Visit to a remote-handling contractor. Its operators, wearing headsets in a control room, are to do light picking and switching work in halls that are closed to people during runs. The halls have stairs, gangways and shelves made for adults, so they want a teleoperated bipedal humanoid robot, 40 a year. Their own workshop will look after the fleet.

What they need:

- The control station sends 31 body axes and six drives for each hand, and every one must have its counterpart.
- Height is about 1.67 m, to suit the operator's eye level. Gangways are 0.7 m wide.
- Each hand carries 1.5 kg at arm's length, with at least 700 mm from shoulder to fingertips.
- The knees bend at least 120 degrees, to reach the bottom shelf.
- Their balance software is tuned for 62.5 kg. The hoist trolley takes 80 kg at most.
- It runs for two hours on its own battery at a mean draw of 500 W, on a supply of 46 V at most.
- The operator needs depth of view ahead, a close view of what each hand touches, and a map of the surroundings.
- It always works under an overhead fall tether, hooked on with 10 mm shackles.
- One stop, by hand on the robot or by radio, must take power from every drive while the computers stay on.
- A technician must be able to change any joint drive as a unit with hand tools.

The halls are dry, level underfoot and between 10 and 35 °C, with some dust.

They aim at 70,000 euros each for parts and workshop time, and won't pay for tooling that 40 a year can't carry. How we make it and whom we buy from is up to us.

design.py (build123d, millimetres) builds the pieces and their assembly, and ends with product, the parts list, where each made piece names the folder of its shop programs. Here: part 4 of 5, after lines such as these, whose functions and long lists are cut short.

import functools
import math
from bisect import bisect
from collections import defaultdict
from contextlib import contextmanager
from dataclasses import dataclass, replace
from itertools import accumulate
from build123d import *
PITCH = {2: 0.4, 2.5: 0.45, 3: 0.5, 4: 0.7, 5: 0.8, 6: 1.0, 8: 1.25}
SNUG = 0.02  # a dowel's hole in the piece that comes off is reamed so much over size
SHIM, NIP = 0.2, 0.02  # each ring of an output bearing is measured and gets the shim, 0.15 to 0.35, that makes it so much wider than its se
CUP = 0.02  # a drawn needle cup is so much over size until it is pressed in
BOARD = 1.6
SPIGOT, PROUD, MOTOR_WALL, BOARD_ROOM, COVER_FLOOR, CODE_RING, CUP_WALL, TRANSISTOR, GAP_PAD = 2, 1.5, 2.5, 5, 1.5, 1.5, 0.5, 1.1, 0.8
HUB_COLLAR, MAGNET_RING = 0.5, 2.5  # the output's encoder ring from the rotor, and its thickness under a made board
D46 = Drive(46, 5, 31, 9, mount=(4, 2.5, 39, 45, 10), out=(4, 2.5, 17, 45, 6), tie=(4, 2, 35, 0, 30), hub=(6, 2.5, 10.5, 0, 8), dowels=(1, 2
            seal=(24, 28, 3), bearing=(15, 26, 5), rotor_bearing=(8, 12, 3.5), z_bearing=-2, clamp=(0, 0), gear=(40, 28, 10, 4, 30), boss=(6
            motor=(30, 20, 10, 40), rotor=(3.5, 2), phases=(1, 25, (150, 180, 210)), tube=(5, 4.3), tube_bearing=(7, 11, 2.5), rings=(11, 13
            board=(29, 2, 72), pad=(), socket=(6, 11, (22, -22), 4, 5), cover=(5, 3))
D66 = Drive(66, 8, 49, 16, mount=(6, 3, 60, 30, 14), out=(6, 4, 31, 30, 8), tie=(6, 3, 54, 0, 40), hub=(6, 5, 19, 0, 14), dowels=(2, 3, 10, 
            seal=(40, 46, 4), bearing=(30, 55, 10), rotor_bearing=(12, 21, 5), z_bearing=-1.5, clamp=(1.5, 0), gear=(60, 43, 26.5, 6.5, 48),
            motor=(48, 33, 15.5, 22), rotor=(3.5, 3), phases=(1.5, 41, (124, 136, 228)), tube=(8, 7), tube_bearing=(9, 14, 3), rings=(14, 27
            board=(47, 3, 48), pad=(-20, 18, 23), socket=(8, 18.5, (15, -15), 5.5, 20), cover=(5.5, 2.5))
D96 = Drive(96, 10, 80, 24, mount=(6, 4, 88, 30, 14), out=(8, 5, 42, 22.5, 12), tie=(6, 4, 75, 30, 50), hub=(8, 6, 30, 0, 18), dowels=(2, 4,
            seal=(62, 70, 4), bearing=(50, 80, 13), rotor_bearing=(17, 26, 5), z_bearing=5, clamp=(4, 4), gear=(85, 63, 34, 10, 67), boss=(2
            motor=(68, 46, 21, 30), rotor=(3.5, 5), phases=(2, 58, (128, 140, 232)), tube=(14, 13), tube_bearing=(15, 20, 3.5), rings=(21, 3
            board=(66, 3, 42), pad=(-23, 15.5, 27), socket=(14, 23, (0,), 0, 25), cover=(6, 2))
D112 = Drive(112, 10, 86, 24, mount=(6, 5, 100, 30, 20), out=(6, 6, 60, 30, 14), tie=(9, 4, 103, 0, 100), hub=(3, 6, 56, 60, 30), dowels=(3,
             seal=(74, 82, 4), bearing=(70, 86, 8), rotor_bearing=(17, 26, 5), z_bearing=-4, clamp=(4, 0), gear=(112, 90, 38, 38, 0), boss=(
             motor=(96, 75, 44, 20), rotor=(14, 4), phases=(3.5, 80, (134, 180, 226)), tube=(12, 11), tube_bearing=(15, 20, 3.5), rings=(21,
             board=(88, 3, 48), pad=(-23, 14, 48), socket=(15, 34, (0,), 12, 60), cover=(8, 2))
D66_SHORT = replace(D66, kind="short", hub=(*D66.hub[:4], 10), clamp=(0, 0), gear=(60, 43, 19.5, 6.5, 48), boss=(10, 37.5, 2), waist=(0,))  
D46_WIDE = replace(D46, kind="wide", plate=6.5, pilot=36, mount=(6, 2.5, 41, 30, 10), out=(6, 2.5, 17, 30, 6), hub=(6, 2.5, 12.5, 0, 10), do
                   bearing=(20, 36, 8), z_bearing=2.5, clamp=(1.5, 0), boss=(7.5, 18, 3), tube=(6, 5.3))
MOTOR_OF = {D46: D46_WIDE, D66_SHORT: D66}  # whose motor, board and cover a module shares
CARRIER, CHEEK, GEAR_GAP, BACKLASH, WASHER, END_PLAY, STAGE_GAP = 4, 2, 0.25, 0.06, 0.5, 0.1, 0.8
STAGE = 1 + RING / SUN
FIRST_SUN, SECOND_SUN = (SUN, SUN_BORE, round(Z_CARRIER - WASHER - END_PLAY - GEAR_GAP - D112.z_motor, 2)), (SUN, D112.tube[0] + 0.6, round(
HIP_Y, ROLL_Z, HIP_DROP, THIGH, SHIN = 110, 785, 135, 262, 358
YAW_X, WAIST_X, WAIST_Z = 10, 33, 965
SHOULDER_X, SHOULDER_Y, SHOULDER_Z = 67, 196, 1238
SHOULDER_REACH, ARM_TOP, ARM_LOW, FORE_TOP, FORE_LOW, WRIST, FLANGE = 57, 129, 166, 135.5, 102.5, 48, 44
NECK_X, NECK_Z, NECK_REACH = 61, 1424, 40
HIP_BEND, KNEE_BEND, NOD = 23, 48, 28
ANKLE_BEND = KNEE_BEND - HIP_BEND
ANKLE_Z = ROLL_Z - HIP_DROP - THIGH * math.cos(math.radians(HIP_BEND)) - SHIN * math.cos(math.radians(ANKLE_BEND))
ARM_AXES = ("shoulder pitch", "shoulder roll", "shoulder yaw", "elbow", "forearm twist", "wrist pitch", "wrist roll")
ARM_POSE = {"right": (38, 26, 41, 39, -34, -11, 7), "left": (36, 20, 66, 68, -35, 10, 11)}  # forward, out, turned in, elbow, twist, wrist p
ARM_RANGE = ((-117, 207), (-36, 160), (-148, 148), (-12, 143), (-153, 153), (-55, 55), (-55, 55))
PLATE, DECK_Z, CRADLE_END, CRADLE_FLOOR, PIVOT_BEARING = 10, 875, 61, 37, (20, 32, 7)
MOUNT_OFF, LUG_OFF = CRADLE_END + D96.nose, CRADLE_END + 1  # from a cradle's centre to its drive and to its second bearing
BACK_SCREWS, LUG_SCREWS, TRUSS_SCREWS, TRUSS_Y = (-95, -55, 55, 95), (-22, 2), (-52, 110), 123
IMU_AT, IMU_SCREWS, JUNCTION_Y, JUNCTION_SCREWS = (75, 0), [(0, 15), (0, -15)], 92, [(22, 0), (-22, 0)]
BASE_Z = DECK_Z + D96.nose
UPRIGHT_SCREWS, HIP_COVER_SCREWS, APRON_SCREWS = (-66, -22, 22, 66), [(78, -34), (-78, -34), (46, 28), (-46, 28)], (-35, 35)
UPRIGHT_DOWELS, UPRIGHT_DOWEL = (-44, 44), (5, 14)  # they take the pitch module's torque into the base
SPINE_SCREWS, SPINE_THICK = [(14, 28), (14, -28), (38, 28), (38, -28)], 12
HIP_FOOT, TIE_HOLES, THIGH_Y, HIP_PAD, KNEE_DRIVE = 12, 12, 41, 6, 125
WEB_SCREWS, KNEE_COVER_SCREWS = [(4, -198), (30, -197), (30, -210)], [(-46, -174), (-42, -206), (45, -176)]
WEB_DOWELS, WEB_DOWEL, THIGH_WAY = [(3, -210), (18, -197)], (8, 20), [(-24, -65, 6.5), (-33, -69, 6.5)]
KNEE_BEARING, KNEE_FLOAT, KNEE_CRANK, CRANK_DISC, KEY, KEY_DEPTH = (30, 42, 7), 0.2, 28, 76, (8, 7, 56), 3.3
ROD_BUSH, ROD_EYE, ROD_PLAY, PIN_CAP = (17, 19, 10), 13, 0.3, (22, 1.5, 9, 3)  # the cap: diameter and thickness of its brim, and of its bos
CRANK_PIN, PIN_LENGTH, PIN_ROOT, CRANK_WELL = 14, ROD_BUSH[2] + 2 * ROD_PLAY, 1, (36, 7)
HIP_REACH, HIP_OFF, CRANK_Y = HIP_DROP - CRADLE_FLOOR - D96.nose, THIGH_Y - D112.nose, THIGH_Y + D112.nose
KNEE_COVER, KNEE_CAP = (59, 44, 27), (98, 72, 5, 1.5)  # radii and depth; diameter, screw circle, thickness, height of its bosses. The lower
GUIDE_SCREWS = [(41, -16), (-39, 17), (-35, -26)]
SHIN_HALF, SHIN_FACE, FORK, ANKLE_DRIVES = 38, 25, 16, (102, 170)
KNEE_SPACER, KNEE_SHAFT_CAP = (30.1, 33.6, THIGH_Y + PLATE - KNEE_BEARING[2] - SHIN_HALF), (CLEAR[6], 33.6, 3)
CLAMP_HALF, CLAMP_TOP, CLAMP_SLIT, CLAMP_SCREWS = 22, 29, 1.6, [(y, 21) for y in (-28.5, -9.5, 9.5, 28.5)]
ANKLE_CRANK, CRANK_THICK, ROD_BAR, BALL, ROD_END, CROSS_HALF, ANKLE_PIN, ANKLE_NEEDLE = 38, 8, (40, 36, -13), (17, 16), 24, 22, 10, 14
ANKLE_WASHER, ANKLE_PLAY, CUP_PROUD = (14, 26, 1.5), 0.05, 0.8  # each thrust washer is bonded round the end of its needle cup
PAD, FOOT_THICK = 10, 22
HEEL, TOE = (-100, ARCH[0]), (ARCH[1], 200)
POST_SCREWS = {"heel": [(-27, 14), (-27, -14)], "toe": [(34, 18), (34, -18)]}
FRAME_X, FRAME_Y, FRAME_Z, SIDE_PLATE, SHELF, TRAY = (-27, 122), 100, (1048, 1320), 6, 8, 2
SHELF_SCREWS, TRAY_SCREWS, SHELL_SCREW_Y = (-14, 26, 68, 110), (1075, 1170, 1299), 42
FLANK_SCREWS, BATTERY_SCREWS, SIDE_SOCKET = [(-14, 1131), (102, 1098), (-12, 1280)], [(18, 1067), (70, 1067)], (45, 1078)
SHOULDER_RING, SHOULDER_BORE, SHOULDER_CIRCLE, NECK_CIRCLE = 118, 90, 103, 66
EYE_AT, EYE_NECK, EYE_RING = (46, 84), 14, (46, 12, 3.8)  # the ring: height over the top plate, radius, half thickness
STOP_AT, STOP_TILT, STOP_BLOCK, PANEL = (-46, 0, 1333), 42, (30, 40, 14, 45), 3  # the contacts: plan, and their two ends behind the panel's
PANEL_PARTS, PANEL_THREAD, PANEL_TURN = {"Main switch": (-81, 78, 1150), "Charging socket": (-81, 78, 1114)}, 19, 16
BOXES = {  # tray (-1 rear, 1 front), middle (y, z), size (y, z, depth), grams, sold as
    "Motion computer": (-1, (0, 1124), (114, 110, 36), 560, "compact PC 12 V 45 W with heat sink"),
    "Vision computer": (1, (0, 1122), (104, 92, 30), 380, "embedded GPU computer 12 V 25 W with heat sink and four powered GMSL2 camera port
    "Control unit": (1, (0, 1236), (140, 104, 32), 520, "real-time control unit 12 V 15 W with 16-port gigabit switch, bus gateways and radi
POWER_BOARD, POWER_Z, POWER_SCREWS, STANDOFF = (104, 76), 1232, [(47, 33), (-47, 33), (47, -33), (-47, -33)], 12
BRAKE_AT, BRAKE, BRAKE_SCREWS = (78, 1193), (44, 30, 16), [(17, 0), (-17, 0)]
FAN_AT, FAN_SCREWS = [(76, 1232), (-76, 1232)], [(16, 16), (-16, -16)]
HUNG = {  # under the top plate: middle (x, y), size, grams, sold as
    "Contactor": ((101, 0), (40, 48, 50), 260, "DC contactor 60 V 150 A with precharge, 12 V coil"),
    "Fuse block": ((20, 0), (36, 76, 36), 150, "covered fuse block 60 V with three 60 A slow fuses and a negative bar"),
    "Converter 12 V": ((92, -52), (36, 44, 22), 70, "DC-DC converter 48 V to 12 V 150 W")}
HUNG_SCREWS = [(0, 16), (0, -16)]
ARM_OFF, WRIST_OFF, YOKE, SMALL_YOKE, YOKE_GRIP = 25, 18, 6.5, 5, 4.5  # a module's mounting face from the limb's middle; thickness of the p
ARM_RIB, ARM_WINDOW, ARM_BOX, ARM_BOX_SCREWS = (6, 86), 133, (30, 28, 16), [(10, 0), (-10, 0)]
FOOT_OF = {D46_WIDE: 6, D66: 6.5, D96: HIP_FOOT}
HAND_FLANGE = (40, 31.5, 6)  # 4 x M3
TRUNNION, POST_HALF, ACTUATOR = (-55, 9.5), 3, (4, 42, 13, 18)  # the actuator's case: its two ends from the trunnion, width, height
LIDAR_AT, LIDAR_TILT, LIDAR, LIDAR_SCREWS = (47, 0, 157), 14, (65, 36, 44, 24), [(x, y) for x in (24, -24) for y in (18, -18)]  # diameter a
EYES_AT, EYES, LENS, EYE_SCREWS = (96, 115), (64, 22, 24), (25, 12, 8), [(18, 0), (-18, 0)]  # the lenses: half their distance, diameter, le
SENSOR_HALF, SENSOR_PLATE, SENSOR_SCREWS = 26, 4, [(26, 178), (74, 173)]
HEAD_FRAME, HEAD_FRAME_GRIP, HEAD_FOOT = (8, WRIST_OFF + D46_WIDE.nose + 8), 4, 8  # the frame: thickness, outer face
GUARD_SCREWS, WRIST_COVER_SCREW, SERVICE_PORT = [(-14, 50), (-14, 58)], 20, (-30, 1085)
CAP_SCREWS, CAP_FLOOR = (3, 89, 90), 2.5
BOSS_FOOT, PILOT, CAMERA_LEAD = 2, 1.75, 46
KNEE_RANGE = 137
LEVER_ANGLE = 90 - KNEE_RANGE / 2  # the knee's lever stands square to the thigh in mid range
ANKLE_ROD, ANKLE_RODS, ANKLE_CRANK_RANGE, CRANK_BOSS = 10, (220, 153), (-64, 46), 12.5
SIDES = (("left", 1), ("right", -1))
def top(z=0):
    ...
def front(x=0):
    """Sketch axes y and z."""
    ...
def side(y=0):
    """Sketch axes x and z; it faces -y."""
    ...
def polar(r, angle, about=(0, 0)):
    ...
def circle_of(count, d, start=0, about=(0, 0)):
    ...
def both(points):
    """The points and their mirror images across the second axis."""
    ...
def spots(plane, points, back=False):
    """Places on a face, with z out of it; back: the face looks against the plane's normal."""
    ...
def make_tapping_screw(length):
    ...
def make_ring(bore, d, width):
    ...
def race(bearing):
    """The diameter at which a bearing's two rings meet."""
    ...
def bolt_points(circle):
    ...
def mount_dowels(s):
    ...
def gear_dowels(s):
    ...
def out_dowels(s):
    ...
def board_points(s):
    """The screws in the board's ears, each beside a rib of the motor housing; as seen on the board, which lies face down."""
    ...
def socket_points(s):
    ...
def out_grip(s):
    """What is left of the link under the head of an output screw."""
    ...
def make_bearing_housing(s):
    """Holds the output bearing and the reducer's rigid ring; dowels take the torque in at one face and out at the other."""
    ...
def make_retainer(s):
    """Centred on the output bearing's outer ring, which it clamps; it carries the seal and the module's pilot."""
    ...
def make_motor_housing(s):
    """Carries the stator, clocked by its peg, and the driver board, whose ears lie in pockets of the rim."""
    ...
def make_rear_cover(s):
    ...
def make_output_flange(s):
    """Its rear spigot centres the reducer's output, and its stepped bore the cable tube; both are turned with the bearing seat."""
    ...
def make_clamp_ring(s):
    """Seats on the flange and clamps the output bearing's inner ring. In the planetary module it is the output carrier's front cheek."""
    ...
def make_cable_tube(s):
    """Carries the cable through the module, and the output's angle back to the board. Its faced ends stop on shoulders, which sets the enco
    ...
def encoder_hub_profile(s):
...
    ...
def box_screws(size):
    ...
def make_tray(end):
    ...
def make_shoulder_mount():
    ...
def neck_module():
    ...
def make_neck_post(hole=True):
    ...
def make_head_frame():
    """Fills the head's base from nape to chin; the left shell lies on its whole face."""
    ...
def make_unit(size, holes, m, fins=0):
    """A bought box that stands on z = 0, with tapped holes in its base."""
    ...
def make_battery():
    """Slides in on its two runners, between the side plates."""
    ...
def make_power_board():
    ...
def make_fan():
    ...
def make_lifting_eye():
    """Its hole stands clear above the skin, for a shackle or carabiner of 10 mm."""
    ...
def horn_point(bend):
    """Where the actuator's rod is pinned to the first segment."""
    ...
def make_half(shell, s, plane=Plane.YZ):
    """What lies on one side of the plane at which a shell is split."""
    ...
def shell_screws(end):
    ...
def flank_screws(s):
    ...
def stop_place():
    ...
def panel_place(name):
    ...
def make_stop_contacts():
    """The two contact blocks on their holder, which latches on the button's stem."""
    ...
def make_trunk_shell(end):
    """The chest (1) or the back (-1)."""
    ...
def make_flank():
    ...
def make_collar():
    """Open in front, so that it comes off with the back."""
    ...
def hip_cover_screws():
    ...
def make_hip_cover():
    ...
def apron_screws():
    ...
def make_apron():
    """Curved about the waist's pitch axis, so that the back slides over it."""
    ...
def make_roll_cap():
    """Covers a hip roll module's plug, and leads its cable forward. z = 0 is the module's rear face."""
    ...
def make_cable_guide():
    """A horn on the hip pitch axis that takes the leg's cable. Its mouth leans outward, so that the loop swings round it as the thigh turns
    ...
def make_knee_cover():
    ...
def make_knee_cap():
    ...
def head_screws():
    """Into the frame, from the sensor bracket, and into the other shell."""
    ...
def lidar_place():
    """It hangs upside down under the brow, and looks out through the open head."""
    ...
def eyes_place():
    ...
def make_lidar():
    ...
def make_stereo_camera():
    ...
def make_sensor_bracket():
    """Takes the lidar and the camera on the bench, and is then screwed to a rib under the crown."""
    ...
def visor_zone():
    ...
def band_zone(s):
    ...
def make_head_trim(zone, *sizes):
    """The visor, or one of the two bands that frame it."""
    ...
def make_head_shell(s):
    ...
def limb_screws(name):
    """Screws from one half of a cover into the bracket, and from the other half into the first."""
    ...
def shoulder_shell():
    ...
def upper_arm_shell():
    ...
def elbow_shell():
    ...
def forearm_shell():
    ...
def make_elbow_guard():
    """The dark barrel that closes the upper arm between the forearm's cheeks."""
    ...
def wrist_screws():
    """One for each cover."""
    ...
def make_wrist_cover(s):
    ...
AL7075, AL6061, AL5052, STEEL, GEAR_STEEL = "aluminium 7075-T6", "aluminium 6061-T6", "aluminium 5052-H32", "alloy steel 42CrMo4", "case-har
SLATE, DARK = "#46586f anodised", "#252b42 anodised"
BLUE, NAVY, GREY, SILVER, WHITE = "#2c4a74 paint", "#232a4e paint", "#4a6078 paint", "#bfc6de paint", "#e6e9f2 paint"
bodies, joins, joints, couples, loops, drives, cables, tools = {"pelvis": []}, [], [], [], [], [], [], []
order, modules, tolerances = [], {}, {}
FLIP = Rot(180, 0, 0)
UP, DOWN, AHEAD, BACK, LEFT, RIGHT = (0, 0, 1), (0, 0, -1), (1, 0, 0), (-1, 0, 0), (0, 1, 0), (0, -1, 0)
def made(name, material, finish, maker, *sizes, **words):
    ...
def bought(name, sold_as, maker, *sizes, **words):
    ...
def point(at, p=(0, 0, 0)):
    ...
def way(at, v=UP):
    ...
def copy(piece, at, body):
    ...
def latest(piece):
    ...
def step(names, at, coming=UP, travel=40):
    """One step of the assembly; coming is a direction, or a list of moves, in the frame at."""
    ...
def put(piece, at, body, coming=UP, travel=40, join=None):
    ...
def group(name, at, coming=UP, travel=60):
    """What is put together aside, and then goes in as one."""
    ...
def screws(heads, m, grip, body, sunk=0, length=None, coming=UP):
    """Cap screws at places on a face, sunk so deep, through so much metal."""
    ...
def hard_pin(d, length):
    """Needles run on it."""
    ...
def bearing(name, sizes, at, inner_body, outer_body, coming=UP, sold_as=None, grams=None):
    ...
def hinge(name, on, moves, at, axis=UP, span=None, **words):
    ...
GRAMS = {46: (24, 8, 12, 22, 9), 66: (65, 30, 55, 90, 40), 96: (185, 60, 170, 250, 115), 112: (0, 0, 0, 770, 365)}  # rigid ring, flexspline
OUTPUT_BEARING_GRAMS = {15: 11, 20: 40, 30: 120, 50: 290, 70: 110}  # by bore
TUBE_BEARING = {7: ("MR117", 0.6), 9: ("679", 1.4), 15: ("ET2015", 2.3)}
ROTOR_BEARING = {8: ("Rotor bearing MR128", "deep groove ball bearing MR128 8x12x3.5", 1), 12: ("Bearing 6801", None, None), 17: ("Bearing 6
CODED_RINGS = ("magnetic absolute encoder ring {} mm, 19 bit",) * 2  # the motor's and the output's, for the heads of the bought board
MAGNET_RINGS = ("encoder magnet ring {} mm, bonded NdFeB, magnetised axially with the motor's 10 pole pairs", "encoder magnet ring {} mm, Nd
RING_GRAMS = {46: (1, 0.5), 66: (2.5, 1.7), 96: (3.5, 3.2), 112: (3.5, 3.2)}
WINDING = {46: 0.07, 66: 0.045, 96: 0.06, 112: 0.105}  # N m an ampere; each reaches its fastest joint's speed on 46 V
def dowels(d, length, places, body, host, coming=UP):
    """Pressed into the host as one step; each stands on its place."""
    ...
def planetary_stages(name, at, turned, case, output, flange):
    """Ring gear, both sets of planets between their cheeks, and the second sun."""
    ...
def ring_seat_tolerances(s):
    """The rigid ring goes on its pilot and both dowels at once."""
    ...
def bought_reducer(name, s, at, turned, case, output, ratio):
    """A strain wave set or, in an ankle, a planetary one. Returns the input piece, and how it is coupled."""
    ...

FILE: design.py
def module(name, s, at, turned, plate, output, rating, coming=DOWN, travel=20, aside=0):
    """Builds a joint module, and screws it to the plate last put. turned: the place of its output side. rating: N m rated, N m peak, degrees a second, ratio.
    aside: how far from the side the plugs come in."""
    case, grams, level = next(body for body, names in bodies.items() if latest(plate) in names), GRAMS[s.d], lambda z: at * Pos(0, 0, z)
    a, b = D66 if s is D66_SHORT else s, MOTOR_OF.get(s, s)  # the sizes whose front and whose rear it shares
    rear, (_, pin, pin_length, mount_length, *_) = level(s.z_motor - b.z_motor), s.dowels
    encoders, ring_grams = CODED_RINGS if b is D46_WIDE else MAGNET_RINGS, RING_GRAMS[s.d]
    seal = bought(f"Lip seal {s.d}", "radial shaft seal NBR {}x{}x{}".format(*s.seal), make_lip_seal, a, material="rubber NBR", finish="black rubber", grams=s.d // 25)
    shim = lambda ring, bore, d: bought(f"{ring} shim {a.name}", f"precision shim ring {bore:g}x{d:g}x{SHIM}, picked in steps of 0.01", make_ring, bore, d, SHIM, material="spring steel", finish="steel")
    with group(f"{name} module", at, coming, travel):
        housing = put(made(f"Bearing housing {s.name}", AL7075, DARK, make_bearing_housing, s), at, case)
        dowels(pin, mount_length, [at * p for p in spots(top(s.z_face - 1.5 * pin), mount_dowels(s))], case, housing)
        dowels(pin, pin_length, [at * p for p in spots(top(s.z_ring + 1.5 * pin), gear_dowels(s), True)], case, housing)
        put(shim("Outer", s.shoulder, s.bearing[1] - 0.1), level(s.z_shim), case)
        bearing(f"Output bearing {a.name}", s.bearing, level(s.z_inner), output, case, UP, "crossed roller bearing {}x{}x{}".format(*s.bearing), OUTPUT_BEARING_GRAMS[s.bearing[0]])
        if s.retainer:
            retainer = put(made(f"Retainer {s.d}", AL7075, DARK, make_retainer, a), at, case)
        flange = put(made(f"Output flange {a.name}", AL7075, "aluminium", make_output_flange, a), turned, output)
        if s.retainer:
            put(seal, level(s.z_seal), case, join=(retainer, "press"))
        dowels(pin, pin_length, [turned * p for p in spots(top(s.nose - 1.5 * pin), out_dowels(s))], output, flange)
        tube = put(made(f"Cable tube {s.name}", "stainless steel 304", "steel", make_cable_tube, s), level(s.z_tube[0]), output, DOWN, join=(flange, "glue"))
        put(shim("Inner", s.bearing[0] + 0.1, race(s.bearing) - 0.5), level(s.z_shim), output, DOWN, 100)
        if s.clamp[0]:
            put(made(f"Clamp ring {s.name}", *((AL7075, "aluminium") if s.clamp[0] > 2 else ("spring steel", "steel")), make_clamp_ring, s), turned, output, DOWN, 100)
        if s is D112:
            driven, spin = planetary_stages(name, at, turned, case, output, flange)
            first, leader, ratio = made("First sun gear", GEAR_STEEL, "steel", make_gear, *FIRST_SUN), f"{name} carrier", STAGE
        else:
            spin, (first, leader, ratio, driven) = 0, bought_reducer(name, s, at, turned, case, output, rating[3])
            tolerances[f"Bearing housing {s.name}"] = ring_seat_tolerances(s)
        spinning, motor = f"{name} rotor", f"frameless brushless motor {s.motor[0]}x{s.motor[2]}, 48 V, {WINDING[s.d]} N m/A"
        with group(f"{name} motor", at, DOWN, 70):
            shell = put(made(f"Motor housing {s.d}", AL6061, DARK, make_motor_housing, b), rear, case)
            stator = put(bought(f"Stator {s.d}", motor, make_stator, b, finish="copper", grams=grams[3]), level(s.z_rotor), case, DOWN, 55, (shell, "glue"))
            kind, sold_as, weight = ROTOR_BEARING[s.rotor_bearing[0]]
            rings = [bearing(kind, s.rotor_bearing, level(z), spinning, case, end, sold_as, weight) for z, end in zip(s.z_seats, (UP, DOWN))]
            shaft = put(made(f"Rotor shaft {s.d}", STEEL, "steel", make_rotor_shaft, b), rear, spinning)
            joins.extend(j for inner, outer in rings for j in ([inner, shaft, "press"], [outer, shell, "press"]))
            rotor = put(bought(f"Rotor {s.d}", motor, make_rotor, b, finish="steel", grams=grams[4]), level(s.z_rotor), spinning, DOWN, 50, (shaft, "press" if s is D112 else "glue"))
            put(bought(f"Motor encoder ring {s.d}", encoders[0].format(s.rings[2]), make_ring, *s.rings[1:], CODE_RING, finish="dark grey plastic", grams=ring_grams[0]), level(s.z_rotor - CODE_RING), spinning, DOWN, join=(rotor, "glue"))
            first = put(first, level(s.z_motor + GEAR_GAP) * Rot(0, 0, spin), spinning, join=(shaft, "press"))
        with group(f"{name} encoder", at, DOWN, 20):
            hub = put(made(f"Encoder hub {a.name}", "stainless steel 303", "steel", make_turned, encoder_hub_profile(a)), level(s.z_motor - a.z_motor), output, join=(tube, "glue"))
            ring = bought(f"Output encoder ring {s.d}", encoders[1].format(s.rings[0]), make_ring, s.tube_bearing[0] + SNUG, s.rings[0], s.output_ring, finish="dark grey plastic", grams=ring_grams[1])
            put(ring, level(s.z_rotor - HUB_COLLAR - s.output_ring), output, DOWN, join=(hub, "glue"))
        connector, face = f"keyed latching hybrid {{}} {s.socket[0]} mm, supply and bus, 60 V {s.socket[4]} A", level(s.z_cover + BOARD) * FLIP
        ports = [face * p for p in spots(top(BOARD), socket_points(s))]
        with group(f"{name} board", face, UP, 20):
            if b is D46_WIDE:
                board = put(bought("Driver board 29", "round servo driver board 29 mm with two encoder read heads, 48 V 3 A, 6 A peak, CAN FD", make_driver_board, b, finish="green plastic", grams=5), face, case)
            else:
                board = put(made(f"Driver board {s.board[0]}", "FR4", "green plastic", make_driver_board, b), face, case)
            sockets = [put(bought(f"Drive socket {s.socket[0]}", connector.format("socket"), make_socket, b, finish="black plastic", grams=round(s.socket[0] ** 2 / 80, 1)), port, case, join=(board, "solder")) for port in ports]
        screws([face * p for p in spots(top(BOARD), board_points(s))], 2, BOARD, case)
        joins.append([stator, board, "solder"])
        with group(f"{name} cover", at, DOWN, 20):
            cover = put(made(f"Rear cover {s.d}", AL6061, DARK, make_rear_cover, b), rear, case)
            kind, weight = TUBE_BEARING[s.tube_bearing[0]]
            _, outer = bearing(f"Tube bearing {kind}", s.tube_bearing, level(s.z_tail), output, case, UP, "deep groove ball bearing {} {}x{}x{}".format(kind, *s.tube_bearing), weight)
            joins.append([outer, cover, "press"])
            if s.pad:
                pad = bought(f"Thermal pad {s.d}", "self-adhesive thermal pad {}x{}x1, 6 W/mK, cut to shape".format(*s.pad[1:]), make_thermal_pad, b, material="silicone rubber", finish="grey rubber", grams=round(0.003 * s.pad[1] * s.pad[2]))
                put(pad, face * Pos(0, 0, BOARD + TRANSISTOR), case, DOWN, join=(cover, "glue"))
        screws([at * p for p in spots(top(s.z_rear), bolt_points(s.tie), True)], s.tie[1], 0, case, s.cover[0] - s.cover[1], s.tie[4])
    screws([at * p for p in spots(top(s.plate), bolt_points(s.mount))], s.mount[1], 0, case, s.mount[1], s.mount[4])
    if not s.retainer:
        put(seal, level(s.z_seal), case, UP, 15, (latest(plate), "press"))
    for port, socket, (_, y) in zip(ports, sockets, socket_points(s)):
        put(bought(f"Drive plug {s.socket[0]}", connector.format("plug"), make_plug, b, finish="dark grey plastic", grams=round(s.socket[0] ** 2 / 50, 1)), port, case, AHEAD if s is D96 else [(0, 0, s.cover[0]), (0, math.copysign(aside, y), 0), (-2 * aside, 0, 0)] if aside else UP, 6, (socket, "snap"))
    hinge(spinning, case, spinning, at)
    modules[name] = (s, at, case)
    couples.append({"follows": spinning, "drive": leader, "ratio": ratio, "between": [first, driven], "planet" if s is D112 else "unit": True})
    drives.append({"joint": name, "by": [stator, rotor], "rated": rating[0], "peak": rating[1], "speed": rating[2]})


def bolt_on(s, at, body, grip=None):
    """The screws that hold a link on a module's output flange."""
    grip = grip or out_grip(s)
    screws([at * p for p in spots(top(s.nose + grip), bolt_points(s.out))], s.out[1], grip, body, length=round(s.out[4] + grip - out_grip(s)))


# ---------------------------------------------------------------- assembly of the robot
STRONG, ROLL, MEDIUM, ARM, ELBOW, ANKLE, SMALL, NECK = (110, 340, 860, 25), (75, 160, 460, 80), (51, 110, 460, 50), (29, 65, 460, 100), (29, 56, 460, 80), (19, 50, 1150, 42), (3.5, 8, 460, 50), (3.5, 8, 230, 50)
LEAN = (81, 176, 460, 80)  # waist pitch: the motor and currents of MEDIUM behind the 80:1 set
USUAL_RATIO = {46: 50, 66: 80, 96: 50}
# The strain wave sets bear, rated / repeated peak: size 25 at 50:1 51 / 127 N m, at 80:1 82 / 178; size 17 at 80:1 29 / 56, at 100:1 31 / 70.
# The modules' screws are class 12.9, tightened to 2 (M3), 4.5 (M4), 9 (M5) and 15 N m (M6); the dowels of each face bear the peak torque without them.


def printed(name, finish, maker, *sizes):
    return made(name, "PA12", finish, maker, *sizes)


def handed(hand, drawn, name, material, finish, maker, *sizes):
    """A piece that is drawn for one side and mirrored for the other."""
    return made(f"{hand.title()} {name}", material, finish, *((maker,) if hand == drawn else (mirrored, maker)), *sizes)


def within(at, local, s=1):
    """Places in the frame at; with s = -1 mirrored across its xz plane."""
    flip = lambda v: (v[0], s * v[1], v[2])
    return [at * frame(flip(point(p)), flip(way(p)), flip(way(p, AHEAD))) for p in local]


def tapping(heads, body, raised=0, length=6.5, coming=UP):
    piece = bought(f"Tapping screw 2.2x{length}", f"TAPPING 2.2x{length}", make_tapping_screw, length)
    step([copy(piece, at * Pos(0, 0, raised), body) for at in heads], heads[0], coming, 45 if raised else length + 9)


def boss_screws(bosses, body, m=3, foot=BOSS_FOOT):
    screws(bosses, m, foot, body, -foot)


def thread(at, m, depth, male=False, pitch=None):
    return {"male": male, "d": m, "pitch": pitch or PITCH[m], "from": point(at), "to": point(at, (0, 0, -depth))}


def unit(name, sold_as, size, holes, m, grams, finish="black plastic", fins=0):
    return bought(name, sold_as, make_unit, size, holes, m, fins, grams=grams, finish=finish, threads=[thread(p, m, min(3 * m, size[2])) for p in spots(top(), holes, True)])


def needle(bore, d, width):
    return bought(f"Needle bearing {bore}x{d}", f"drawn cup needle bearing HK{bore:02}{width:02} {bore}x{d}x{width}", make_ring, bore + 0.04, d + CUP, width, finish="steel", grams=round((d * d - bore * bore) * width / 230))


def span(low, high, now):
    return low - now, high - now


def build_pelvis():
    world, deck = Location(), top(DECK_Z + PLATE)
    put(made("Pelvis deck", AL7075, DARK, make_pelvis_deck), world, "pelvis")
    put(made("Pelvis back plate", AL7075, SLATE, make_pelvis_back), world, "pelvis", DOWN)
    screws(spots(deck, [(PLATE / 2 - MOUNT_OFF, y) for y in BACK_SCREWS]), 5, 5, "pelvis", 5)
    module("waist yaw", D96, Pos(YAW_X, 0, DECK_Z), Pos(YAW_X, 0, DECK_Z), "Pelvis deck", "waist", MEDIUM)
    hung = [(unit("Inertial unit", "inertial measurement unit, 6 axes, 5 V", (30, 40, 14), IMU_SCREWS, 3, 30, "aluminium"), IMU_AT, IMU_SCREWS)]
    hung += [(unit("Leg junction box", "supply and bus distributor 60 V 60 A, six keyed outlets behind blade fuses", (56, 36, 18), JUNCTION_SCREWS, 3, 65), (20, s * JUNCTION_Y), JUNCTION_SCREWS) for s in (1, -1)]
    for piece, at, holes in hung:
        put(piece, Pos(*at, DECK_Z) * FLIP, "pelvis", UP, 10)
        screws(spots(deck, shifted(holes, at)), 3, PLATE - 3, "pelvis", 3)


def build_hip(hand, s):
    centre, cradle, bracket = Pos(0, s * HIP_Y, ROLL_Z), f"{hand} hip cradle", f"{hand} hip bracket"
    roll, yaw = (centre * at for at in cradle_modules())
    hinge(f"{hand} hip roll", "pelvis", cradle, centre, (s, 0, 0), (-42, 90))
    module(f"{hand} hip roll", D96, roll_module(s), roll, "Pelvis back plate", cradle, ROLL)
    cap = roll_module(s) * Pos(0, 0, D96.z_rear)
    put(printed("Hip roll cap", BLUE, make_roll_cap), cap, "pelvis", DOWN, 60)
    screws(within(cap, spots(top(-CAP_FLOOR), circle_of(*CAP_SCREWS), True)), 3, CAP_FLOOR, "pelvis")
    stub = put(made("Cradle", AL7075, DARK, make_cradle), centre, cradle, [(6, 0, 0), (0, 0, -100)])
    bolt_on(D96, roll, cradle)
    foot = centre * frame((0, 0, -CRADLE_FLOOR - D96.nose), DOWN, (0, s, 0))
    turned = foot * Pos(0, 0, -D96.nose) * Rot(0, 0, 180)
    hinge(f"{hand} hip yaw", cradle, bracket, centre, (0, 0, s), (-45, 45))
    module(f"{hand} hip yaw", D96, yaw, turned, "Cradle", bracket, MEDIUM, [(0, 0, -19), (0, -120 * s, 0)])
    with group(f"{hand} pivot lug", centre, AHEAD, 10):
        lug = put(handed(hand, "left", "pivot lug", AL7075, DARK, make_pivot_lug), centre, "pelvis")
        inner, outer = bearing("Bearing 6804", PIVOT_BEARING, centre * front(LUG_OFF).location, cradle, "pelvis", DOWN)
        joins.extend([[inner, stub, "press"], [outer, lug, "press"]])
    screws(spots(top(DECK_Z + PLATE), [(LUG_OFF + PLATE / 2, s * (HIP_Y + y)) for y in LUG_SCREWS]), 5, 5, "pelvis", 5)
    put(made("Pelvis truss", AL6061, SLATE, make_pelvis_truss), side(s * (TRUSS_Y + 2.5) + 2.5).location, "pelvis", (0, 0, -s))
    screws(spots(side(s * (TRUSS_Y + 5)), [(x, DECK_Z + PLATE / 2) for x in TRUSS_SCREWS], s > 0), 4, 5, "pelvis")
    put(made("Hip bracket", AL7075, DARK, make_hip_bracket), foot, bracket)
    bolt_on(D96, turned, bracket, HIP_FOOT)
    thigh = centre * Pos(0, 0, -HIP_DROP) * Rot(0, -HIP_BEND, 0)
    hinge(f"{hand} hip pitch", bracket, f"{hand} thigh", thigh, RIGHT, span(-120, 120, HIP_BEND))
    module(f"{hand} hip pitch", D112, foot * carried(HIP_REACH, HIP_OFF), *within(thigh, [across(HIP_OFF)], s), "Hip bracket", f"{hand} thigh", STRONG, [(0, 0, -19), (-130, 0, 0)])
    return thigh


def build_thigh(hand, s, at):
    thigh, shin, crank = (f"{hand} {n}" for n in ("thigh", "shin", "knee crank"))
    out, outer = (0, s, 0), THIGH_Y + PLATE
    on = lambda *local: within(at, local, s)
    put(handed(hand, "left", "thigh", AL7075, SLATE, make_thigh), at, thigh, out)
    bolt_on(D112, *on(across(HIP_OFF)), thigh)
    drive, = on(across(THIGH_Y, -KNEE_DRIVE))
    turned = drive * Rot(0, 0, s * (LEVER_ANGLE + KNEE_BEND))
    knee, bend = at * Pos(0, 0, -THIGH) * Rot(0, KNEE_BEND, 0), span(0, KNEE_RANGE, KNEE_BEND)
    hinge(f"{hand} knee", thigh, shin, knee, LEFT, bend)
    hinge(crank, thigh, crank, drive, (0, 0, s), bend)
    module(crank, D112, drive, turned, f"{hand.title()} thigh", crank, STRONG, [(0, 0, -19), (0, s * 130, 0)])
    with group(f"{hand} thigh web", at, (0, -s, 0), 20):
        web = put(made("Thigh web", AL6061, SLATE, make_thigh_web), at, thigh)
        for end in (1, -1):
            dowels(*WEB_DOWEL, within(at, spots(side(end * (THIGH_Y - 1.5 * WEB_DOWEL[0])), WEB_DOWELS, end > 0)), thigh, web)
    screws(on(*spots(side(outer), WEB_SCREWS, True)), 5, 5, thigh, 5)
    hub = put(made("Shin", AL7075, SLATE, make_shin), knee, shin, DOWN, 60)
    axle, = within(knee, [across(0)], s)
    spacer = made("Knee spacer", "steel C45", "blackened steel", make_turned, ring_profile(*KNEE_SPACER))
    knee_bearing = lambda z, coming: bearing("Knee bearing", KNEE_BEARING, axle * Pos(0, 0, z), shin, thigh, coming, "deep groove ball bearing 6806-2RS 30x42x7", 26)
    with group(f"{hand} knee shaft", axle, UP, 110):
        shaft = put(handed(hand, "left", "knee shaft", STEEL, "blackened steel", make_knee_shaft), axle, shin)
        joins.append([knee_bearing(outer - KNEE_BEARING[2], DOWN)[0], shaft, "press"])
        put(spacer, axle * Pos(0, 0, SHIN_HALF), shin, DOWN, 100)
        put(bought("Knee key", "parallel key DIN 6885 A {}x{}x{}".format(*KEY), make_key, finish="steel"), axle, shin, BACK, join=(shaft, "press"))
    put(spacer, axle * Pos(0, 0, KNEE_BEARING[2] - outer), shin, DOWN, 20)
    cheek = put(handed(hand, "left", "knee cheek", AL7075, SLATE, make_knee_cheek), at, thigh, (0, -s, 0), 20)
    screws(on(*spots(side(-outer), WEB_SCREWS)), 5, 5, thigh, 5)
    joins.append([knee_bearing(-outer, DOWN)[1], cheek, "press"])
    put(made("Knee shaft cap", "steel C45", "blackened steel", make_turned, ring_profile(*KNEE_SHAFT_CAP)), axle * Pos(0, 0, -outer - 3), shin, DOWN, 10)
    screws([axle * Pos(0, 0, -outer - 3) * FLIP], 6, 3, shin)
    screws(within(knee, spots(front(CLAMP_HALF), CLAMP_SCREWS)), 6, 0, shin, 6, 30)
    joins.append([hub, shaft, "clamp"])
    disc = put(made("Knee crank", STEEL, "blackened steel", make_knee_crank), turned * Pos(0, 0, D112.nose), crank)
    bolt_on(D112, turned, crank)
    bush = bought("Knee rod bush", "steel-backed bush with PTFE fabric liner, ISO 3547 {}x{}x{}".format(*ROD_BUSH), make_turned, rod_bush_profile(), finish="steel", grams=4)
    for name, throw in (("front", KNEE_CRANK), ("rear", -KNEE_CRANK)):  # one pushes and one pulls, so their forces stay out of the bearings
        rod, (x, z) = f"{hand} {name} knee rod", polar(throw, 90 - LEVER_ANGLE - KNEE_BEND)
        upper, lower = on(across(CRANK_Y, z - KNEE_DRIVE, x), across(CRANK_Y, z - THIGH, x))
        for eye, body, host in ((upper, crank, disc), (lower, shin, shaft)):
            put(made("Crank pin sleeve", "bearing steel 100Cr6", "steel", make_turned, pin_sleeve_profile()), eye * Pos(0, 0, PLATE), body, join=(host, "press"))
        with group(rod, upper):
            eyes = put(made("Knee rod", STEEL, "blackened steel", make_knee_rod), upper * Pos(0, 0, PLATE + ROD_PLAY) * Rot(0, 0, 90), rod)
            for eye in (upper, lower):
                put(bush, eye * Pos(0, 0, PLATE + ROD_PLAY), rod, join=(eyes, "press"))
        for eye, body in ((upper, crank), (lower, shin)):
            put(made("Crank pin cap", "phosphor bronze", "phosphor bronze", make_turned, pin_cap_profile()), eye * Pos(0, 0, PLATE + PIN_LENGTH), body)
            screws([eye * Pos(0, 0, PLATE + PIN_LENGTH + PIN_CAP[1])], 3, PIN_CAP[1], body, 3)
        hinge(rod, crank, rod, upper)
        loops.append({"between": [rod, shin], "at": point(lower), "axis": way(lower)})
    put(handed(hand, "left", "knee cover", "PA12", GREY, make_knee_cover), at, thigh, out)
    for x, z in KNEE_COVER_SCREWS:
        tapping(on(*spots(side(outer - 3), [(x, z)])), thigh, length=9.5, coming=[(0, 0, 19), (2 * x, 0, 0)])
    cap, = on(across(outer + KNEE_COVER[2], -KNEE_DRIVE))
    put(printed("Knee cap", GREY, make_knee_cap), cap, thigh)
    tapping(within(cap, spots(top(KNEE_CAP[2] - KNEE_CAP[3]), circle_of(6, KNEE_CAP[1], 30))), thigh)
    put(handed(hand, "right", "cable guide", "PA12", BLUE, make_cable_guide), at * frame((0, s * (outer + HIP_PAD), 0), out, AHEAD), thigh)
    screws(on(*spots(side(outer + HIP_PAD + 3), GUIDE_SCREWS, True)), 4, 3, thigh)
    return knee


def crank_angle(tip, foot_end, length):
    """The angle above level at which an ankle crank's rod has that length."""
    low, high = -80, 80
    for _ in range(40):
        middle = (low + high) / 2
        low, high = (middle, high) if (tip(middle).position - foot_end.position).length < length else (low, middle)
    return low


def build_ankle(hand, s, knee):
    shin, cross, foot = (f"{hand} {n}" for n in ("shin", "ankle cross", "foot"))
    ankle = knee * Pos(0, 0, -SHIN) * Rot(0, -ANKLE_BEND, 0)
    hinge(f"{hand} ankle pitch", shin, cross, ankle, RIGHT, span(-57, 38, ANKLE_BEND))
    hinge(f"{hand} ankle roll", cross, foot, ankle, (s, 0, 0), (-20, 20))
    cup = needle(ANKLE_PIN, ANKLE_NEEDLE, 10)
    washer = bought("Ankle thrust washer", "steel-backed PTFE-lined thrust washer ISO 6525 {}x{}x{}".format(*ANKLE_WASHER), make_ring, ANKLE_WASHER[0] + 0.1, *ANKLE_WASHER[1:], finish="steel", grams=4)
    for end in (1, -1):
        put(cup, *within(ankle, [across(FORK - CUP_PROUD)], end), shin, UP, 15, (bodies[shin][0], "press"))
        put(washer, *within(ankle, [across(FORK - ANKLE_WASHER[2])], end), shin, [(0, 0, -3), (-40, 0, 0)], join=(bodies[shin][0], "glue"))
    block = put(made("Ankle cross", STEEL, "blackened steel", make_ankle_cross), ankle, cross, DOWN, 30)
    put(hard_pin(ANKLE_PIN, 50), *within(ankle, [across(-25)], s), cross, UP, 60, (block, "press"))
    sole = ankle * Pos(0, 0, PAD - ANKLE_Z)
    with group(foot, ankle, DOWN, 40):
        plate = put(made("Foot", AL7075, DARK, make_foot), sole, foot)
        for end, x, under in (("heel", -1, 15), ("toe", 1, 15)):
            post = put(made(f"Ankle {end} post", AL7075, SLATE, make_ankle_post, end), ankle, foot)
            screws(within(sole, spots(top(under), POST_SCREWS[end], True)), 5, FOOT_THICK - under, foot)
            face = ankle * frame((x * CROSS_HALF, 0, 0), (x, 0, 0), UP)
            put(cup, face * Pos(0, 0, -CUP_PROUD), foot, DOWN, 15, (post, "press"))
            put(washer, face * Pos(0, 0, -ANKLE_WASHER[2]), foot, DOWN, 15, (post, "glue"))
        for name, reach in (("Heel pad", HEEL), ("Toe pad", TOE)):
            put(made(name, "rubber NR", "black rubber", make_sole_pad, *reach), sole * Pos(0, 0, -PAD), foot, DOWN, join=(plate, "glue"))
    for x in (1, -1):
        put(hard_pin(ANKLE_PIN, 26), ankle * frame((x * 6, 0, 0), (x, 0, 0), UP), cross, UP, 45, (block, "press"))
    links = []
    for name, depth, y, length in zip(("upper", "lower"), ANKLE_DRIVES, (-s, s), ANKLE_RODS):
        crank, rod, drive = f"{hand} {name} ankle crank", f"{hand} {name} ankle rod", knee * ankle_module(depth)
        arm = lambda angle: drive * Rot(0, 0, -y * (90 - angle))
        tip = lambda angle: arm(angle) * Pos(ANKLE_CRANK, 0, D66.nose + CRANK_BOSS + BALL[1] / 2)
        low, = within(ankle, [across(ROD_BAR[1], ROD_BAR[2], ROD_BAR[0])], y)
        angle = crank_angle(tip, low, length + 2 * ROD_END)
        hinge(crank, shin, crank, drive, (0, 0, y), span(*ANKLE_CRANK_RANGE, angle))
        module(crank, D66_SHORT, drive * Rot(0, 0, 180), arm(angle), "Shin", crank, ANKLE, travel=50)
        put(made("Ankle crank", AL7075, DARK, make_ankle_crank), arm(angle) * Pos(0, 0, D66.nose), crank)
        bolt_on(D66, arm(angle), crank)
        links.append((name, crank, rod, tip(angle), low, length))
    for name, crank, rod, high, low, length in links:
        along = (low.position - high.position).normalized()
        with group(rod, low, [(0, 0, 1), (0, 0, 30)]):
            put(made(f"{name.title()} ankle rod", AL7075, "aluminium", make_ankle_rod, length), Plane(high.position + along * ROD_END, z_dir=along).location, rod)
            for ball, toward, body in ((high, along, crank), (low, -along, foot)):
                axis = Vector(way(ball))
                eye = frame(ball.position, axis - toward * axis.dot(toward), toward)
                with group(f"{rod} end on {body}", eye, BACK, 20):
                    step([copy(bought("Rod end", "rod end M6 male, wide angle", make_rod_end, finish="steel", threads=[thread(front(ROD_END + 12).location, 6, 22, True)]), eye, rod),
                          copy(bought("Rod end ball", "rod end M6 male, wide angle", make_rod_ball, finish="steel"), ball, body)], eye)
                    put(bought("Jam nut M6", "ISO4035 M6", make_nut, 6, 10, 3.2), eye * front(ROD_END - 3.2).location, rod)
        screws([high * Pos(0, 0, BALL[1] / 2)], 6, BALL[1], crank, length=25)
        screws([low * Pos(0, 0, BALL[1] / 2)], 6, BALL[1], foot, length=25)
        joints.append({"name": rod, "type": "ball", "on": crank, "moves": rod, "at": point(high), "axis": list(along), "range": {"tilt": [-65, 65], "lean": [-25, 25], "turn": [-10, 10]}})
        loops.append({"between": [rod, foot], "type": "ball", "at": point(low), "axis": way(low)})


def build_waist():
    centre, yaw = Pos(WAIST_X, 0, WAIST_Z), Pos(YAW_X, 0, DECK_Z)
    hinge("waist yaw", "pelvis", "waist", yaw, UP, (-47, 47))
    hinge("waist pitch", "waist", "waist cradle", centre, LEFT, (-40, 78))
    hinge("waist roll", "waist cradle", "trunk", centre, AHEAD, (-16, 16))
    cradle = centre * frame((0, 0, 0), BACK, LEFT)
    pitch, roll = (cradle * at for at in cradle_modules())
    foot_screws = lambda s: screws(spots(side(s * MOUNT_OFF), [(WAIST_X + x, BASE_Z + PLATE / 2) for x in UPRIGHT_SCREWS], s > 0), 4, 6, "waist", 4)
    with group("waist base", yaw):
        base = put(made("Waist base", AL7075, DARK, make_waist_base), Pos(WAIST_X, 0, BASE_Z), "waist")
        dowels(*UPRIGHT_DOWEL, spots(side(1.5 * UPRIGHT_DOWEL[0] - LUG_OFF), [(WAIST_X + x, BASE_Z + PLATE / 2) for x in UPRIGHT_DOWELS]), "waist", base)
    bolt_on(D96, yaw, "waist")
    put(made("Waist drive upright", AL7075, DARK, make_waist_upright, True), centre * frame((0, -MOUNT_OFF, 0), LEFT, BACK), "waist", DOWN)
    foot_screws(-1)
    module("waist pitch", D96, pitch * Rot(0, 0, 90), pitch, "Waist drive upright", "waist cradle", LEAN)
    stub = put("Cradle", cradle, "waist cradle", AHEAD, 20)
    bolt_on(D96, pitch, "waist cradle")
    spine = centre * frame((CRADLE_FLOOR, 0, 0), AHEAD, UP)
    module("waist roll", D96, roll * Rot(0, 0, 180), spine, "Cradle", "trunk", MEDIUM)
    with group("waist bearing", centre, LEFT, 20):
        upright = put(made("Waist bearing upright", AL7075, DARK, make_waist_upright, False), centre * frame((0, MOUNT_OFF, 0), RIGHT, AHEAD), "waist")
        inner, outer = bearing("Bearing 6804", PIVOT_BEARING, centre * across(LUG_OFF), "waist cradle", "waist", DOWN)
        joins.extend([[inner, stub, "press"], [outer, upright, "press"]])
    foot_screws(1)
    put(made("Spine", AL7075, DARK, make_spine), centre, "trunk", AHEAD)
    bolt_on(D96, spine, "trunk")


def shoulder_module(s):
    return frame((SHOULDER_X, s * (SHOULDER_Y - SHOULDER_REACH - D66.nose), SHOULDER_Z), (0, s, 0), UP)


def shoulder_foot(hand, s):
    """The shoulder bracket's place: z outward, x along the roll axis."""
    return Pos(SHOULDER_X, s * (SHOULDER_Y - SHOULDER_REACH), SHOULDER_Z) * Rot(0, -ARM_POSE[hand][0], 0) * frame((0, 0, 0), (0, s, 0), AHEAD)


def under(s, foot):
    """The output side of the module on which a bracket stands."""
    return foot * Pos(0, 0, -s.nose) * Rot(0, 0, 180)

def build_trunk():
    world, roof = Location(), top(FRAME_Z[1])
    put(made("Trunk floor", AL6061, DARK, make_shelf, False), Pos(0, 0, FRAME_Z[0]), "trunk")
    screws(spots(top(FRAME_Z[0] + SHELF), shifted(SPINE_SCREWS, (WAIST_X, 0))), 6, 4, "trunk", 4)
    for hand, s in SIDES:
        face = side(s * (FRAME_Y + SIDE_PLATE))
        put(made("Trunk side plate", AL6061, DARK, make_side_plate), side(s * (FRAME_Y + SIDE_PLATE / 2) + SIDE_PLATE / 2).location, "trunk", (0, 0, -s), 10)
        screws(spots(face, shelf_screw_points()[::2], s > 0), 4, SIDE_PLATE, "trunk")
        put(bought("Service socket", "M8 panel socket, 4 poles", make_turned, [(0, -6), (8, -6), (8, 0), (18, 0), (18, 4, 1), (11, 4), (11, 1), (0, 1)], finish="steel", threads=[thread(world, 8, 6, True)]), *spots(face, [SIDE_SOCKET], s > 0), "trunk", UP, 10)
        at = shoulder_module(s)
        put(made("Shoulder mount", AL6061, DARK, make_shoulder_mount), at, "trunk")
        screws(within(at, spots(top(-4), circle_of(6, SHOULDER_CIRCLE))), 4, 14, "trunk", 6)
        module(f"{hand} shoulder pitch", D66, at, under(D66, shoulder_foot(hand, s)), "Shoulder mount", f"{hand} shoulder", ARM, travel=50)
    with group("trunk top", world):
        put(made("Trunk top plate", AL6061, DARK, make_shelf, True), Pos(0, 0, FRAME_Z[1] - SHELF), "trunk")
        for name, (middle, size, grams, sold_as) in HUNG.items():
            put(unit(name, sold_as, size, HUNG_SCREWS, 3, grams), Pos(*middle, FRAME_Z[1] - SHELF) * FLIP, "trunk")
            screws(spots(roof, shifted(HUNG_SCREWS, middle)), 3, SHELF, "trunk")
        for s in (1, -1):
            put(bought("Lifting eye", "eye bolt M8, long neck", make_lifting_eye, finish="steel", threads=[thread(world, 8, SHELF, True)]), Pos(EYE_AT[0], s * EYE_AT[1], FRAME_Z[1]), "trunk")
    lugs = [thread(p, 4, 10) for s in (1, -1) for p in spots(side(s * FRAME_Y), BATTERY_SCREWS, s > 0)]
    put(bought("Battery", "lithium-ion battery 40.7 V 28.8 Ah 1170 Wh with protection board, thermistor, 150 A fuse, remote disconnect, keyed plugs, 10 A charging port and 5 A fused outlet", make_battery, finish="black plastic", grams=6200, threads=lugs), world, "trunk", AHEAD, 140)
    for s in (1, -1):
        screws(spots(side(s * (FRAME_Y + SIDE_PLATE)), shelf_screw_points()[1::2] + BATTERY_SCREWS, s > 0), 4, SIDE_PLATE, "trunk")
    for name, end, x in zip(("Rear tray", "Front tray"), (-1, 1), FRAME_X):
        inside, outside = (lambda points: spots(front(x), points, end > 0)), (lambda points, lift=0: spots(front(x + end * (TRAY + lift)), points, end < 0))
        with group(name.lower(), world, (end, 0, 0)):
            put(made(name, AL5052, "aluminium", make_tray, end), front(min(x, x + end * TRAY)).location, "trunk")
            for box, (where, middle, size, grams, sold_as) in BOXES.items():
                if where == end:
                    put(unit(box, sold_as, size, box_screws(size), 3, grams, "aluminium", 11), *outside([middle]), "trunk")
                    screws(inside(shifted(box_screws(size), middle)), 3, TRAY, "trunk")
            if end < 0:
                corners = shifted(POWER_SCREWS, (0, POWER_Z))
                for at in outside(corners):
                    put(bought("Board spacer", f"hexagon spacer M3x{STANDOFF}", make_nut, 3, 5.5, STANDOFF, finish="brass", threads=[thread(FLIP, 3, STANDOFF)]), at, "trunk")
                screws(inside(corners), 3, TRAY, "trunk")
                put(made("Power board", "FR4", "green plastic", make_power_board), *outside([(0, POWER_Z)], STANDOFF), "trunk")
                screws(outside(corners, STANDOFF + BOARD), 3, BOARD, "trunk")
                put(unit("Braking resistor", "wire-wound resistor 2.2 ohm 50 W in aluminium case, 1 kJ a pulse", BRAKE, BRAKE_SCREWS, 3, 35, "aluminium"), *outside([BRAKE_AT]), "trunk")
                screws(inside(shifted(BRAKE_SCREWS, BRAKE_AT)), 3, TRAY, "trunk")
                for at in FAN_AT:
                    put(bought("Fan", "fan 40x40x10 12 V 1 W", make_fan, finish="black plastic", grams=14, threads=[thread(p, 3, 10) for p in spots(top(10), FAN_SCREWS)]), front(x - TRAY - 10).location * Pos(*at), "trunk", DOWN)
                    screws(inside(shifted(FAN_SCREWS, at)), 3, TRAY, "trunk")
        screws(outside(both([(FRAME_Y + SIDE_PLATE / 2, z) for z in TRAY_SCREWS])), 3, TRAY, "trunk")
    neck = neck_module()
    with group("neck post", world):
        put(made("Neck post", AL6061, DARK, make_neck_post), neck, "trunk")
        module("neck yaw", D46_WIDE, neck * Rot(0, 0, 180), neck * Rot(0, 0, 270), "Neck post", "neck", NECK, travel=70)
    screws(spots(top(FRAME_Z[1] + 4), circle_of(4, NECK_CIRCLE, 45, (NECK_X, 0))), 3, 4, "trunk")


def build_trunk_covers():
    world = Location()
    put(printed("Rear apron", NAVY, make_apron), Pos(WAIST_X, 0, 0), "waist", BACK)
    boss_screws(within(Pos(WAIST_X, 0, 0), apron_screws()), "waist")
    with group("back", world, BACK, 160):
        back = put(printed("Back shell", SILVER, make_trunk_shell, -1), world, "trunk")
        button = [(0, -16), (22, -16), (22, 0), (30, 0), (30, 3), (42, 3), (42, 19, 3), (0, 19)]
        stop = "emergency stop button 22 mm, two break contacts"
        put(bought("Stop button", stop, make_turned, button, finish="black plastic", grams=35, threads=[thread(world, 22, 12, True, 1)]), stop_place(), "trunk")
        put(bought("Stop button nut", "ring nut M22x1", make_ring, 22, 28, 4, finish="black plastic", threads=[thread(FLIP, 22, 4, pitch=1)]), stop_place() * Pos(0, 0, -PANEL - 4), "trunk", DOWN, 15)
        put(bought("Stop button contacts", stop, make_stop_contacts, finish="black plastic", grams=30), stop_place(), "trunk", DOWN, 15)
        d = PANEL_THREAD
        for name, sold_as in (("Main switch", "lockable key switch 19 mm, 60 V 2 A"), ("Charging socket", "keyed, touch-proof panel socket 19 mm, 60 V 10 A")):
            shape = [(0, -28), (d, -28), (d, 0), (d + 5, 0), (d + 5, 4, 1), (d - 7, 4), (d - 7, 1), (0, 1)]
            put(bought(name, sold_as, make_turned, shape, finish="steel", grams=22, threads=[thread(world, d, 28, True, 1)]), panel_place(name), "trunk")
            put(bought("Panel nut", f"ring nut M{d}x1", make_ring, d, d + 5, 3, finish="steel", threads=[thread(FLIP, d, 3, pitch=1)]), panel_place(name) * Pos(0, 0, -PANEL - 3), "trunk", DOWN, 28)
    boss_screws(shell_screws(-1), "trunk")
    put(printed("Chest shell", SILVER, make_trunk_shell, 1), world, "trunk", AHEAD, 160)
    boss_screws(shell_screws(1), "trunk")
    put(printed("Neck collar", NAVY, make_collar), world, "trunk", join=(back, "glue"))
    for hand, s in SIDES:
        put(handed(hand, "left", "flank", "PA12", BLUE, make_flank), world, "trunk", (0, s, 0), 150)
        boss_screws(flank_screws(s), "trunk")
        at = Pos(WAIST_X, 0, WAIST_Z) * Rot(0, 0, 90 - 90 * s)
        put(printed("Hip cover", BLUE, make_hip_cover), at, "waist", LEFT, 90)
        boss_screws(within(at, hip_cover_screws()), "waist")


def build_head():
    foot, head = Pos(NECK_X, 0, NECK_Z - NECK_REACH) * Rot(0, 0, 90), Pos(NECK_X, 0, NECK_Z) * Rot(0, NOD, 0)
    hinge("neck yaw", "trunk", "neck", foot, UP, (-60, 60))
    hinge("neck pitch", "neck", "head", head, LEFT, span(-45, 45, NOD))
    put(made("Neck bracket", AL7075, DARK, make_neck_bracket), foot, "neck")
    bolt_on(D46_WIDE, under(D46_WIDE, foot), "neck", FOOT_OF[D46_WIDE])
    module("neck pitch", D46_WIDE, foot * carried(NECK_REACH, WRIST_OFF), head * across(WRIST_OFF), "Neck bracket", "head", NECK)
    put(made("Head frame", AL7075, DARK, make_head_frame), head, "head", LEFT)
    bolt_on(D46_WIDE, head * across(WRIST_OFF), "head", HEAD_FRAME_GRIP)
    to_frame, to_bracket, seam = (within(head, p) for p in head_screws())
    shells = {1: put(printed("Left head shell", NAVY, make_head_shell, 1), head, "head", LEFT, 60)}
    boss_screws(to_frame, "head", 4, HEAD_FOOT)
    with group("head sensors", head, RIGHT, 70):
        put(printed("Sensor bracket", "dark grey plastic", make_sensor_bracket), head, "head")
        for name, sold_as, maker, grams, at, holes in (("Stereo camera", "stereo depth camera, GMSL2 with power over its coaxial lead", make_stereo_camera, 60, eyes_place(), EYE_SCREWS),
                                                       ("Lidar", "360 degree lidar, 12 V 6.5 W, Ethernet", make_lidar, 265, lidar_place(), LIDAR_SCREWS)):
            put(bought(name, sold_as, maker, grams=grams, finish=DARK, threads=[thread(p, 3, 6) for p in spots(top(), holes, True)]), head * at, "head", UP, 10)
            screws(within(head * at, spots(top(-SENSOR_PLATE), holes, True)), 3, SENSOR_PLATE, "head", length=8)
    tapping(to_bracket, "head", 3, 9.5)
    shells[-1] = put(printed("Right head shell", NAVY, make_head_shell, -1), head, "head", RIGHT, 60)
    tapping(seam, "head", BOSS_FOOT)
    put(made("Visor", "resin", "#1c2140 plastic", make_head_trim, visor_zone), head, "head", AHEAD, join=(shells[1], "glue"))
    for hand, s in SIDES:
        put(printed(f"{hand.title()} visor frame", WHITE, make_head_trim, band_zone, s), head, "head", (0, s, 0), join=(shells[s], "glue"))


def limb_cover(hand, name, shell, at, body, sided=False):
    s = -1 if sided and hand == "right" else 1
    to_bracket, seam = (within(at, p, s) for p in limb_screws(name))
    for half, x in zip(("inner", "outer") if sided else ("front", "rear"), (1, -1)):
        sizes, coming = (make_half, shell, x), [(44 if name == "upper arm" else 56, 0, 0), (0, -120, 0)] if (half, s) == ("inner", -1) else (x, 0, 0)
        put(handed(hand, "left", f"{name} {half} cover", "PA12", SILVER, *sizes) if sided else printed(f"{name.capitalize()} {half} cover", SILVER, *sizes), at, body, coming, 30)
        if x > 0:
            boss_screws(to_bracket, body)
    tapping(seam, body, BOSS_FOOT)


def arm_frames(hand, s):
    """The frames of the arm's links, each with z up the limb."""
    pitch, roll, yaw, bend, twist, flex, sway = ARM_POSE[hand]
    top_arm = Pos(SHOULDER_X, s * SHOULDER_Y, SHOULDER_Z) * Rot(0, -pitch, 0) * Rot(s * roll, 0, 0)
    upper = top_arm * Rot(0, 0, -s * (90 + yaw)) * Pos(0, 0, -ARM_TOP - ARM_LOW)
    elbow = upper * Rot(s * bend, 0, 0)
    forearm = elbow * Rot(0, 0, s * (90 - twist) + 180 * (s > 0)) * Pos(0, 0, -FORE_TOP - FORE_LOW)
    wrist = forearm * Rot(flex, 0, 0)
    return top_arm, upper, elbow, forearm, wrist, wrist * Pos(0, 0, -WRIST) * Rot(0, s * sway, 0)


def build_arm(hand, s):
    links = ["trunk", *(f"{hand} {n}" for n in ("shoulder", "shoulder yoke", "upper arm", "elbow yoke", "forearm", "wrist", "hand"))]
    axes = [f"{hand} {n}" for n in ARM_AXES]
    top_arm, upper, elbow, forearm, wrist, palm = arm_frames(hand, s)
    foot = shoulder_foot(hand, s)
    lines = ((foot, (0, 0, -s)), (top_arm, (s, 0, 0)), (top_arm * Pos(0, 0, -ARM_TOP), (0, 0, -s)), (upper, (s, 0, 0)), (elbow * Pos(0, 0, -FORE_TOP), (0, 0, -s)), (forearm, AHEAD), (palm, (0, s, 0)))
    for k, line in enumerate(lines):
        hinge(axes[k], links[k], links[k + 1], *line, span(*ARM_RANGE[k], ARM_POSE[hand][k]))
    put(made("Shoulder bracket", AL7075, DARK, make_shoulder_bracket), foot, links[1])
    bolt_on(D66, under(D66, foot), links[1], FOOT_OF[D66])
    module(axes[1], D66, foot * carried(SHOULDER_REACH, ARM_OFF), top_arm * carried(0, ARM_OFF), "Shoulder bracket", links[2], ARM)
    put(made("Shoulder yoke", AL7075, DARK, make_shoulder_yoke), top_arm * Pos(0, 0, 1 - ARM_TOP), links[2], AHEAD)
    bolt_on(D66, top_arm * carried(0, ARM_OFF), links[2], YOKE_GRIP)
    foot = upper * Pos(0, 0, ARM_LOW) * FLIP
    module(axes[2], D66, top_arm * Pos(0, 0, D66.nose - ARM_TOP) * Rot(0, 180, 0), under(D66, foot), "Shoulder yoke", links[3], ARM, [(0, 0, -16), (70, 0, 0)], aside=40)
    put(made("Upper arm link", AL7075, DARK, make_upper_arm_link), foot, links[3])
    bolt_on(D66, under(D66, foot), links[3], FOOT_OF[D66])
    box = unit("Arm junction box", "supply and bus distributor 60 V 20 A, keyed sockets, one outlet behind a 5 A blade fuse", ARM_BOX, ARM_BOX_SCREWS, 2, 15)
    put(box, *within(upper, spots(front(ARM_OFF - ARM_RIB[0]), [(0, ARM_WINDOW)], True)), links[3], UP, 10)
    screws(within(upper, spots(front(ARM_OFF + D66.plate), shifted(ARM_BOX_SCREWS, (0, ARM_WINDOW)))), 2, D66.plate + ARM_RIB[0], links[3])
    module(axes[3], D66, foot * carried(ARM_LOW, ARM_OFF) * Rot(0, 0, 180), elbow * carried(0, ARM_OFF), "Upper arm link", links[4], ELBOW)
    put(handed(hand, "left", "elbow guard", "PA12", GREY, make_elbow_guard), upper, links[3], BACK, 60)
    tapping(within(upper, spots(front(ARM_OFF + D66.plate), GUARD_SCREWS), s), links[3], length=13)
    put(made("Elbow yoke", AL7075, DARK, make_elbow_yoke), elbow * Pos(0, 0, 1 - FORE_TOP), links[4], AHEAD)
    bolt_on(D66, elbow * carried(0, ARM_OFF), links[4], YOKE_GRIP)
    foot = forearm * Pos(0, 0, FORE_LOW) * FLIP
    module(axes[4], D46_WIDE, elbow * Pos(0, 0, D46_WIDE.nose - FORE_TOP) * Rot(0, 180, 0), under(D46_WIDE, foot), "Elbow yoke", links[5], SMALL, [(0, 0, -12), (50, 0, 0)])
    put(made("Forearm link", AL7075, DARK, make_forearm_link), foot, links[5])
    bolt_on(D46_WIDE, under(D46_WIDE, foot), links[5], FOOT_OF[D46_WIDE])
    flange = palm * Pos(0, 0, -FLANGE) * Rot(0, 0, 90)
    with group(links[6], wrist, [(-6, 0, 0), (0, 0, -60)]):
        put(made("Wrist link", AL7075, DARK, make_wrist_link), wrist, links[6])
        module(axes[5], D46, wrist * wrist_modules()[0], foot * carried(FORE_LOW, WRIST_OFF), "Wrist link", links[5], SMALL)
        module(axes[6], D46, wrist * wrist_modules()[1], flange * carried(FLANGE, WRIST_OFF), "Wrist link", links[7], SMALL)
        for half, y, boss in zip(("inner", "outer"), (1, -1), within(wrist, wrist_screws())):
            put(printed(f"Wrist {half} cover", WHITE, make_wrist_cover, -y), wrist, links[6], (0, y, 0), 50)
            boss_screws([boss], links[6], 2.5)
    bolt_on(D46, foot * carried(FORE_LOW, WRIST_OFF), links[5])
    with group(links[7], palm, [(0, 6, 0), (0, 0, -60)]):
        build_hand(hand, -s, palm * frame((0, 0, -FLANGE), RIGHT, DOWN))
        put(made("Hand adapter", AL7075, DARK, make_hand_adapter), flange, links[7])
        screws(within(flange, spots(top(HAND_FLANGE[2]), circle_of(4, HAND_FLANGE[1], 45))), 3, 3, links[7], 3)
    bolt_on(D46, flange * carried(FLANGE, WRIST_OFF), links[7])
    limb_cover(hand, "shoulder", shoulder_shell, top_arm, links[2])
    limb_cover(hand, "upper arm", upper_arm_shell, upper, links[3], True)
    limb_cover(hand, "elbow", elbow_shell, elbow, links[4], True)
    limb_cover(hand, "forearm", forearm_shell, forearm, links[5])


def stroke(bend):
    """A finger actuator's length between its pins at that bend."""
    return math.dist(TRUNNION, horn_point(bend))
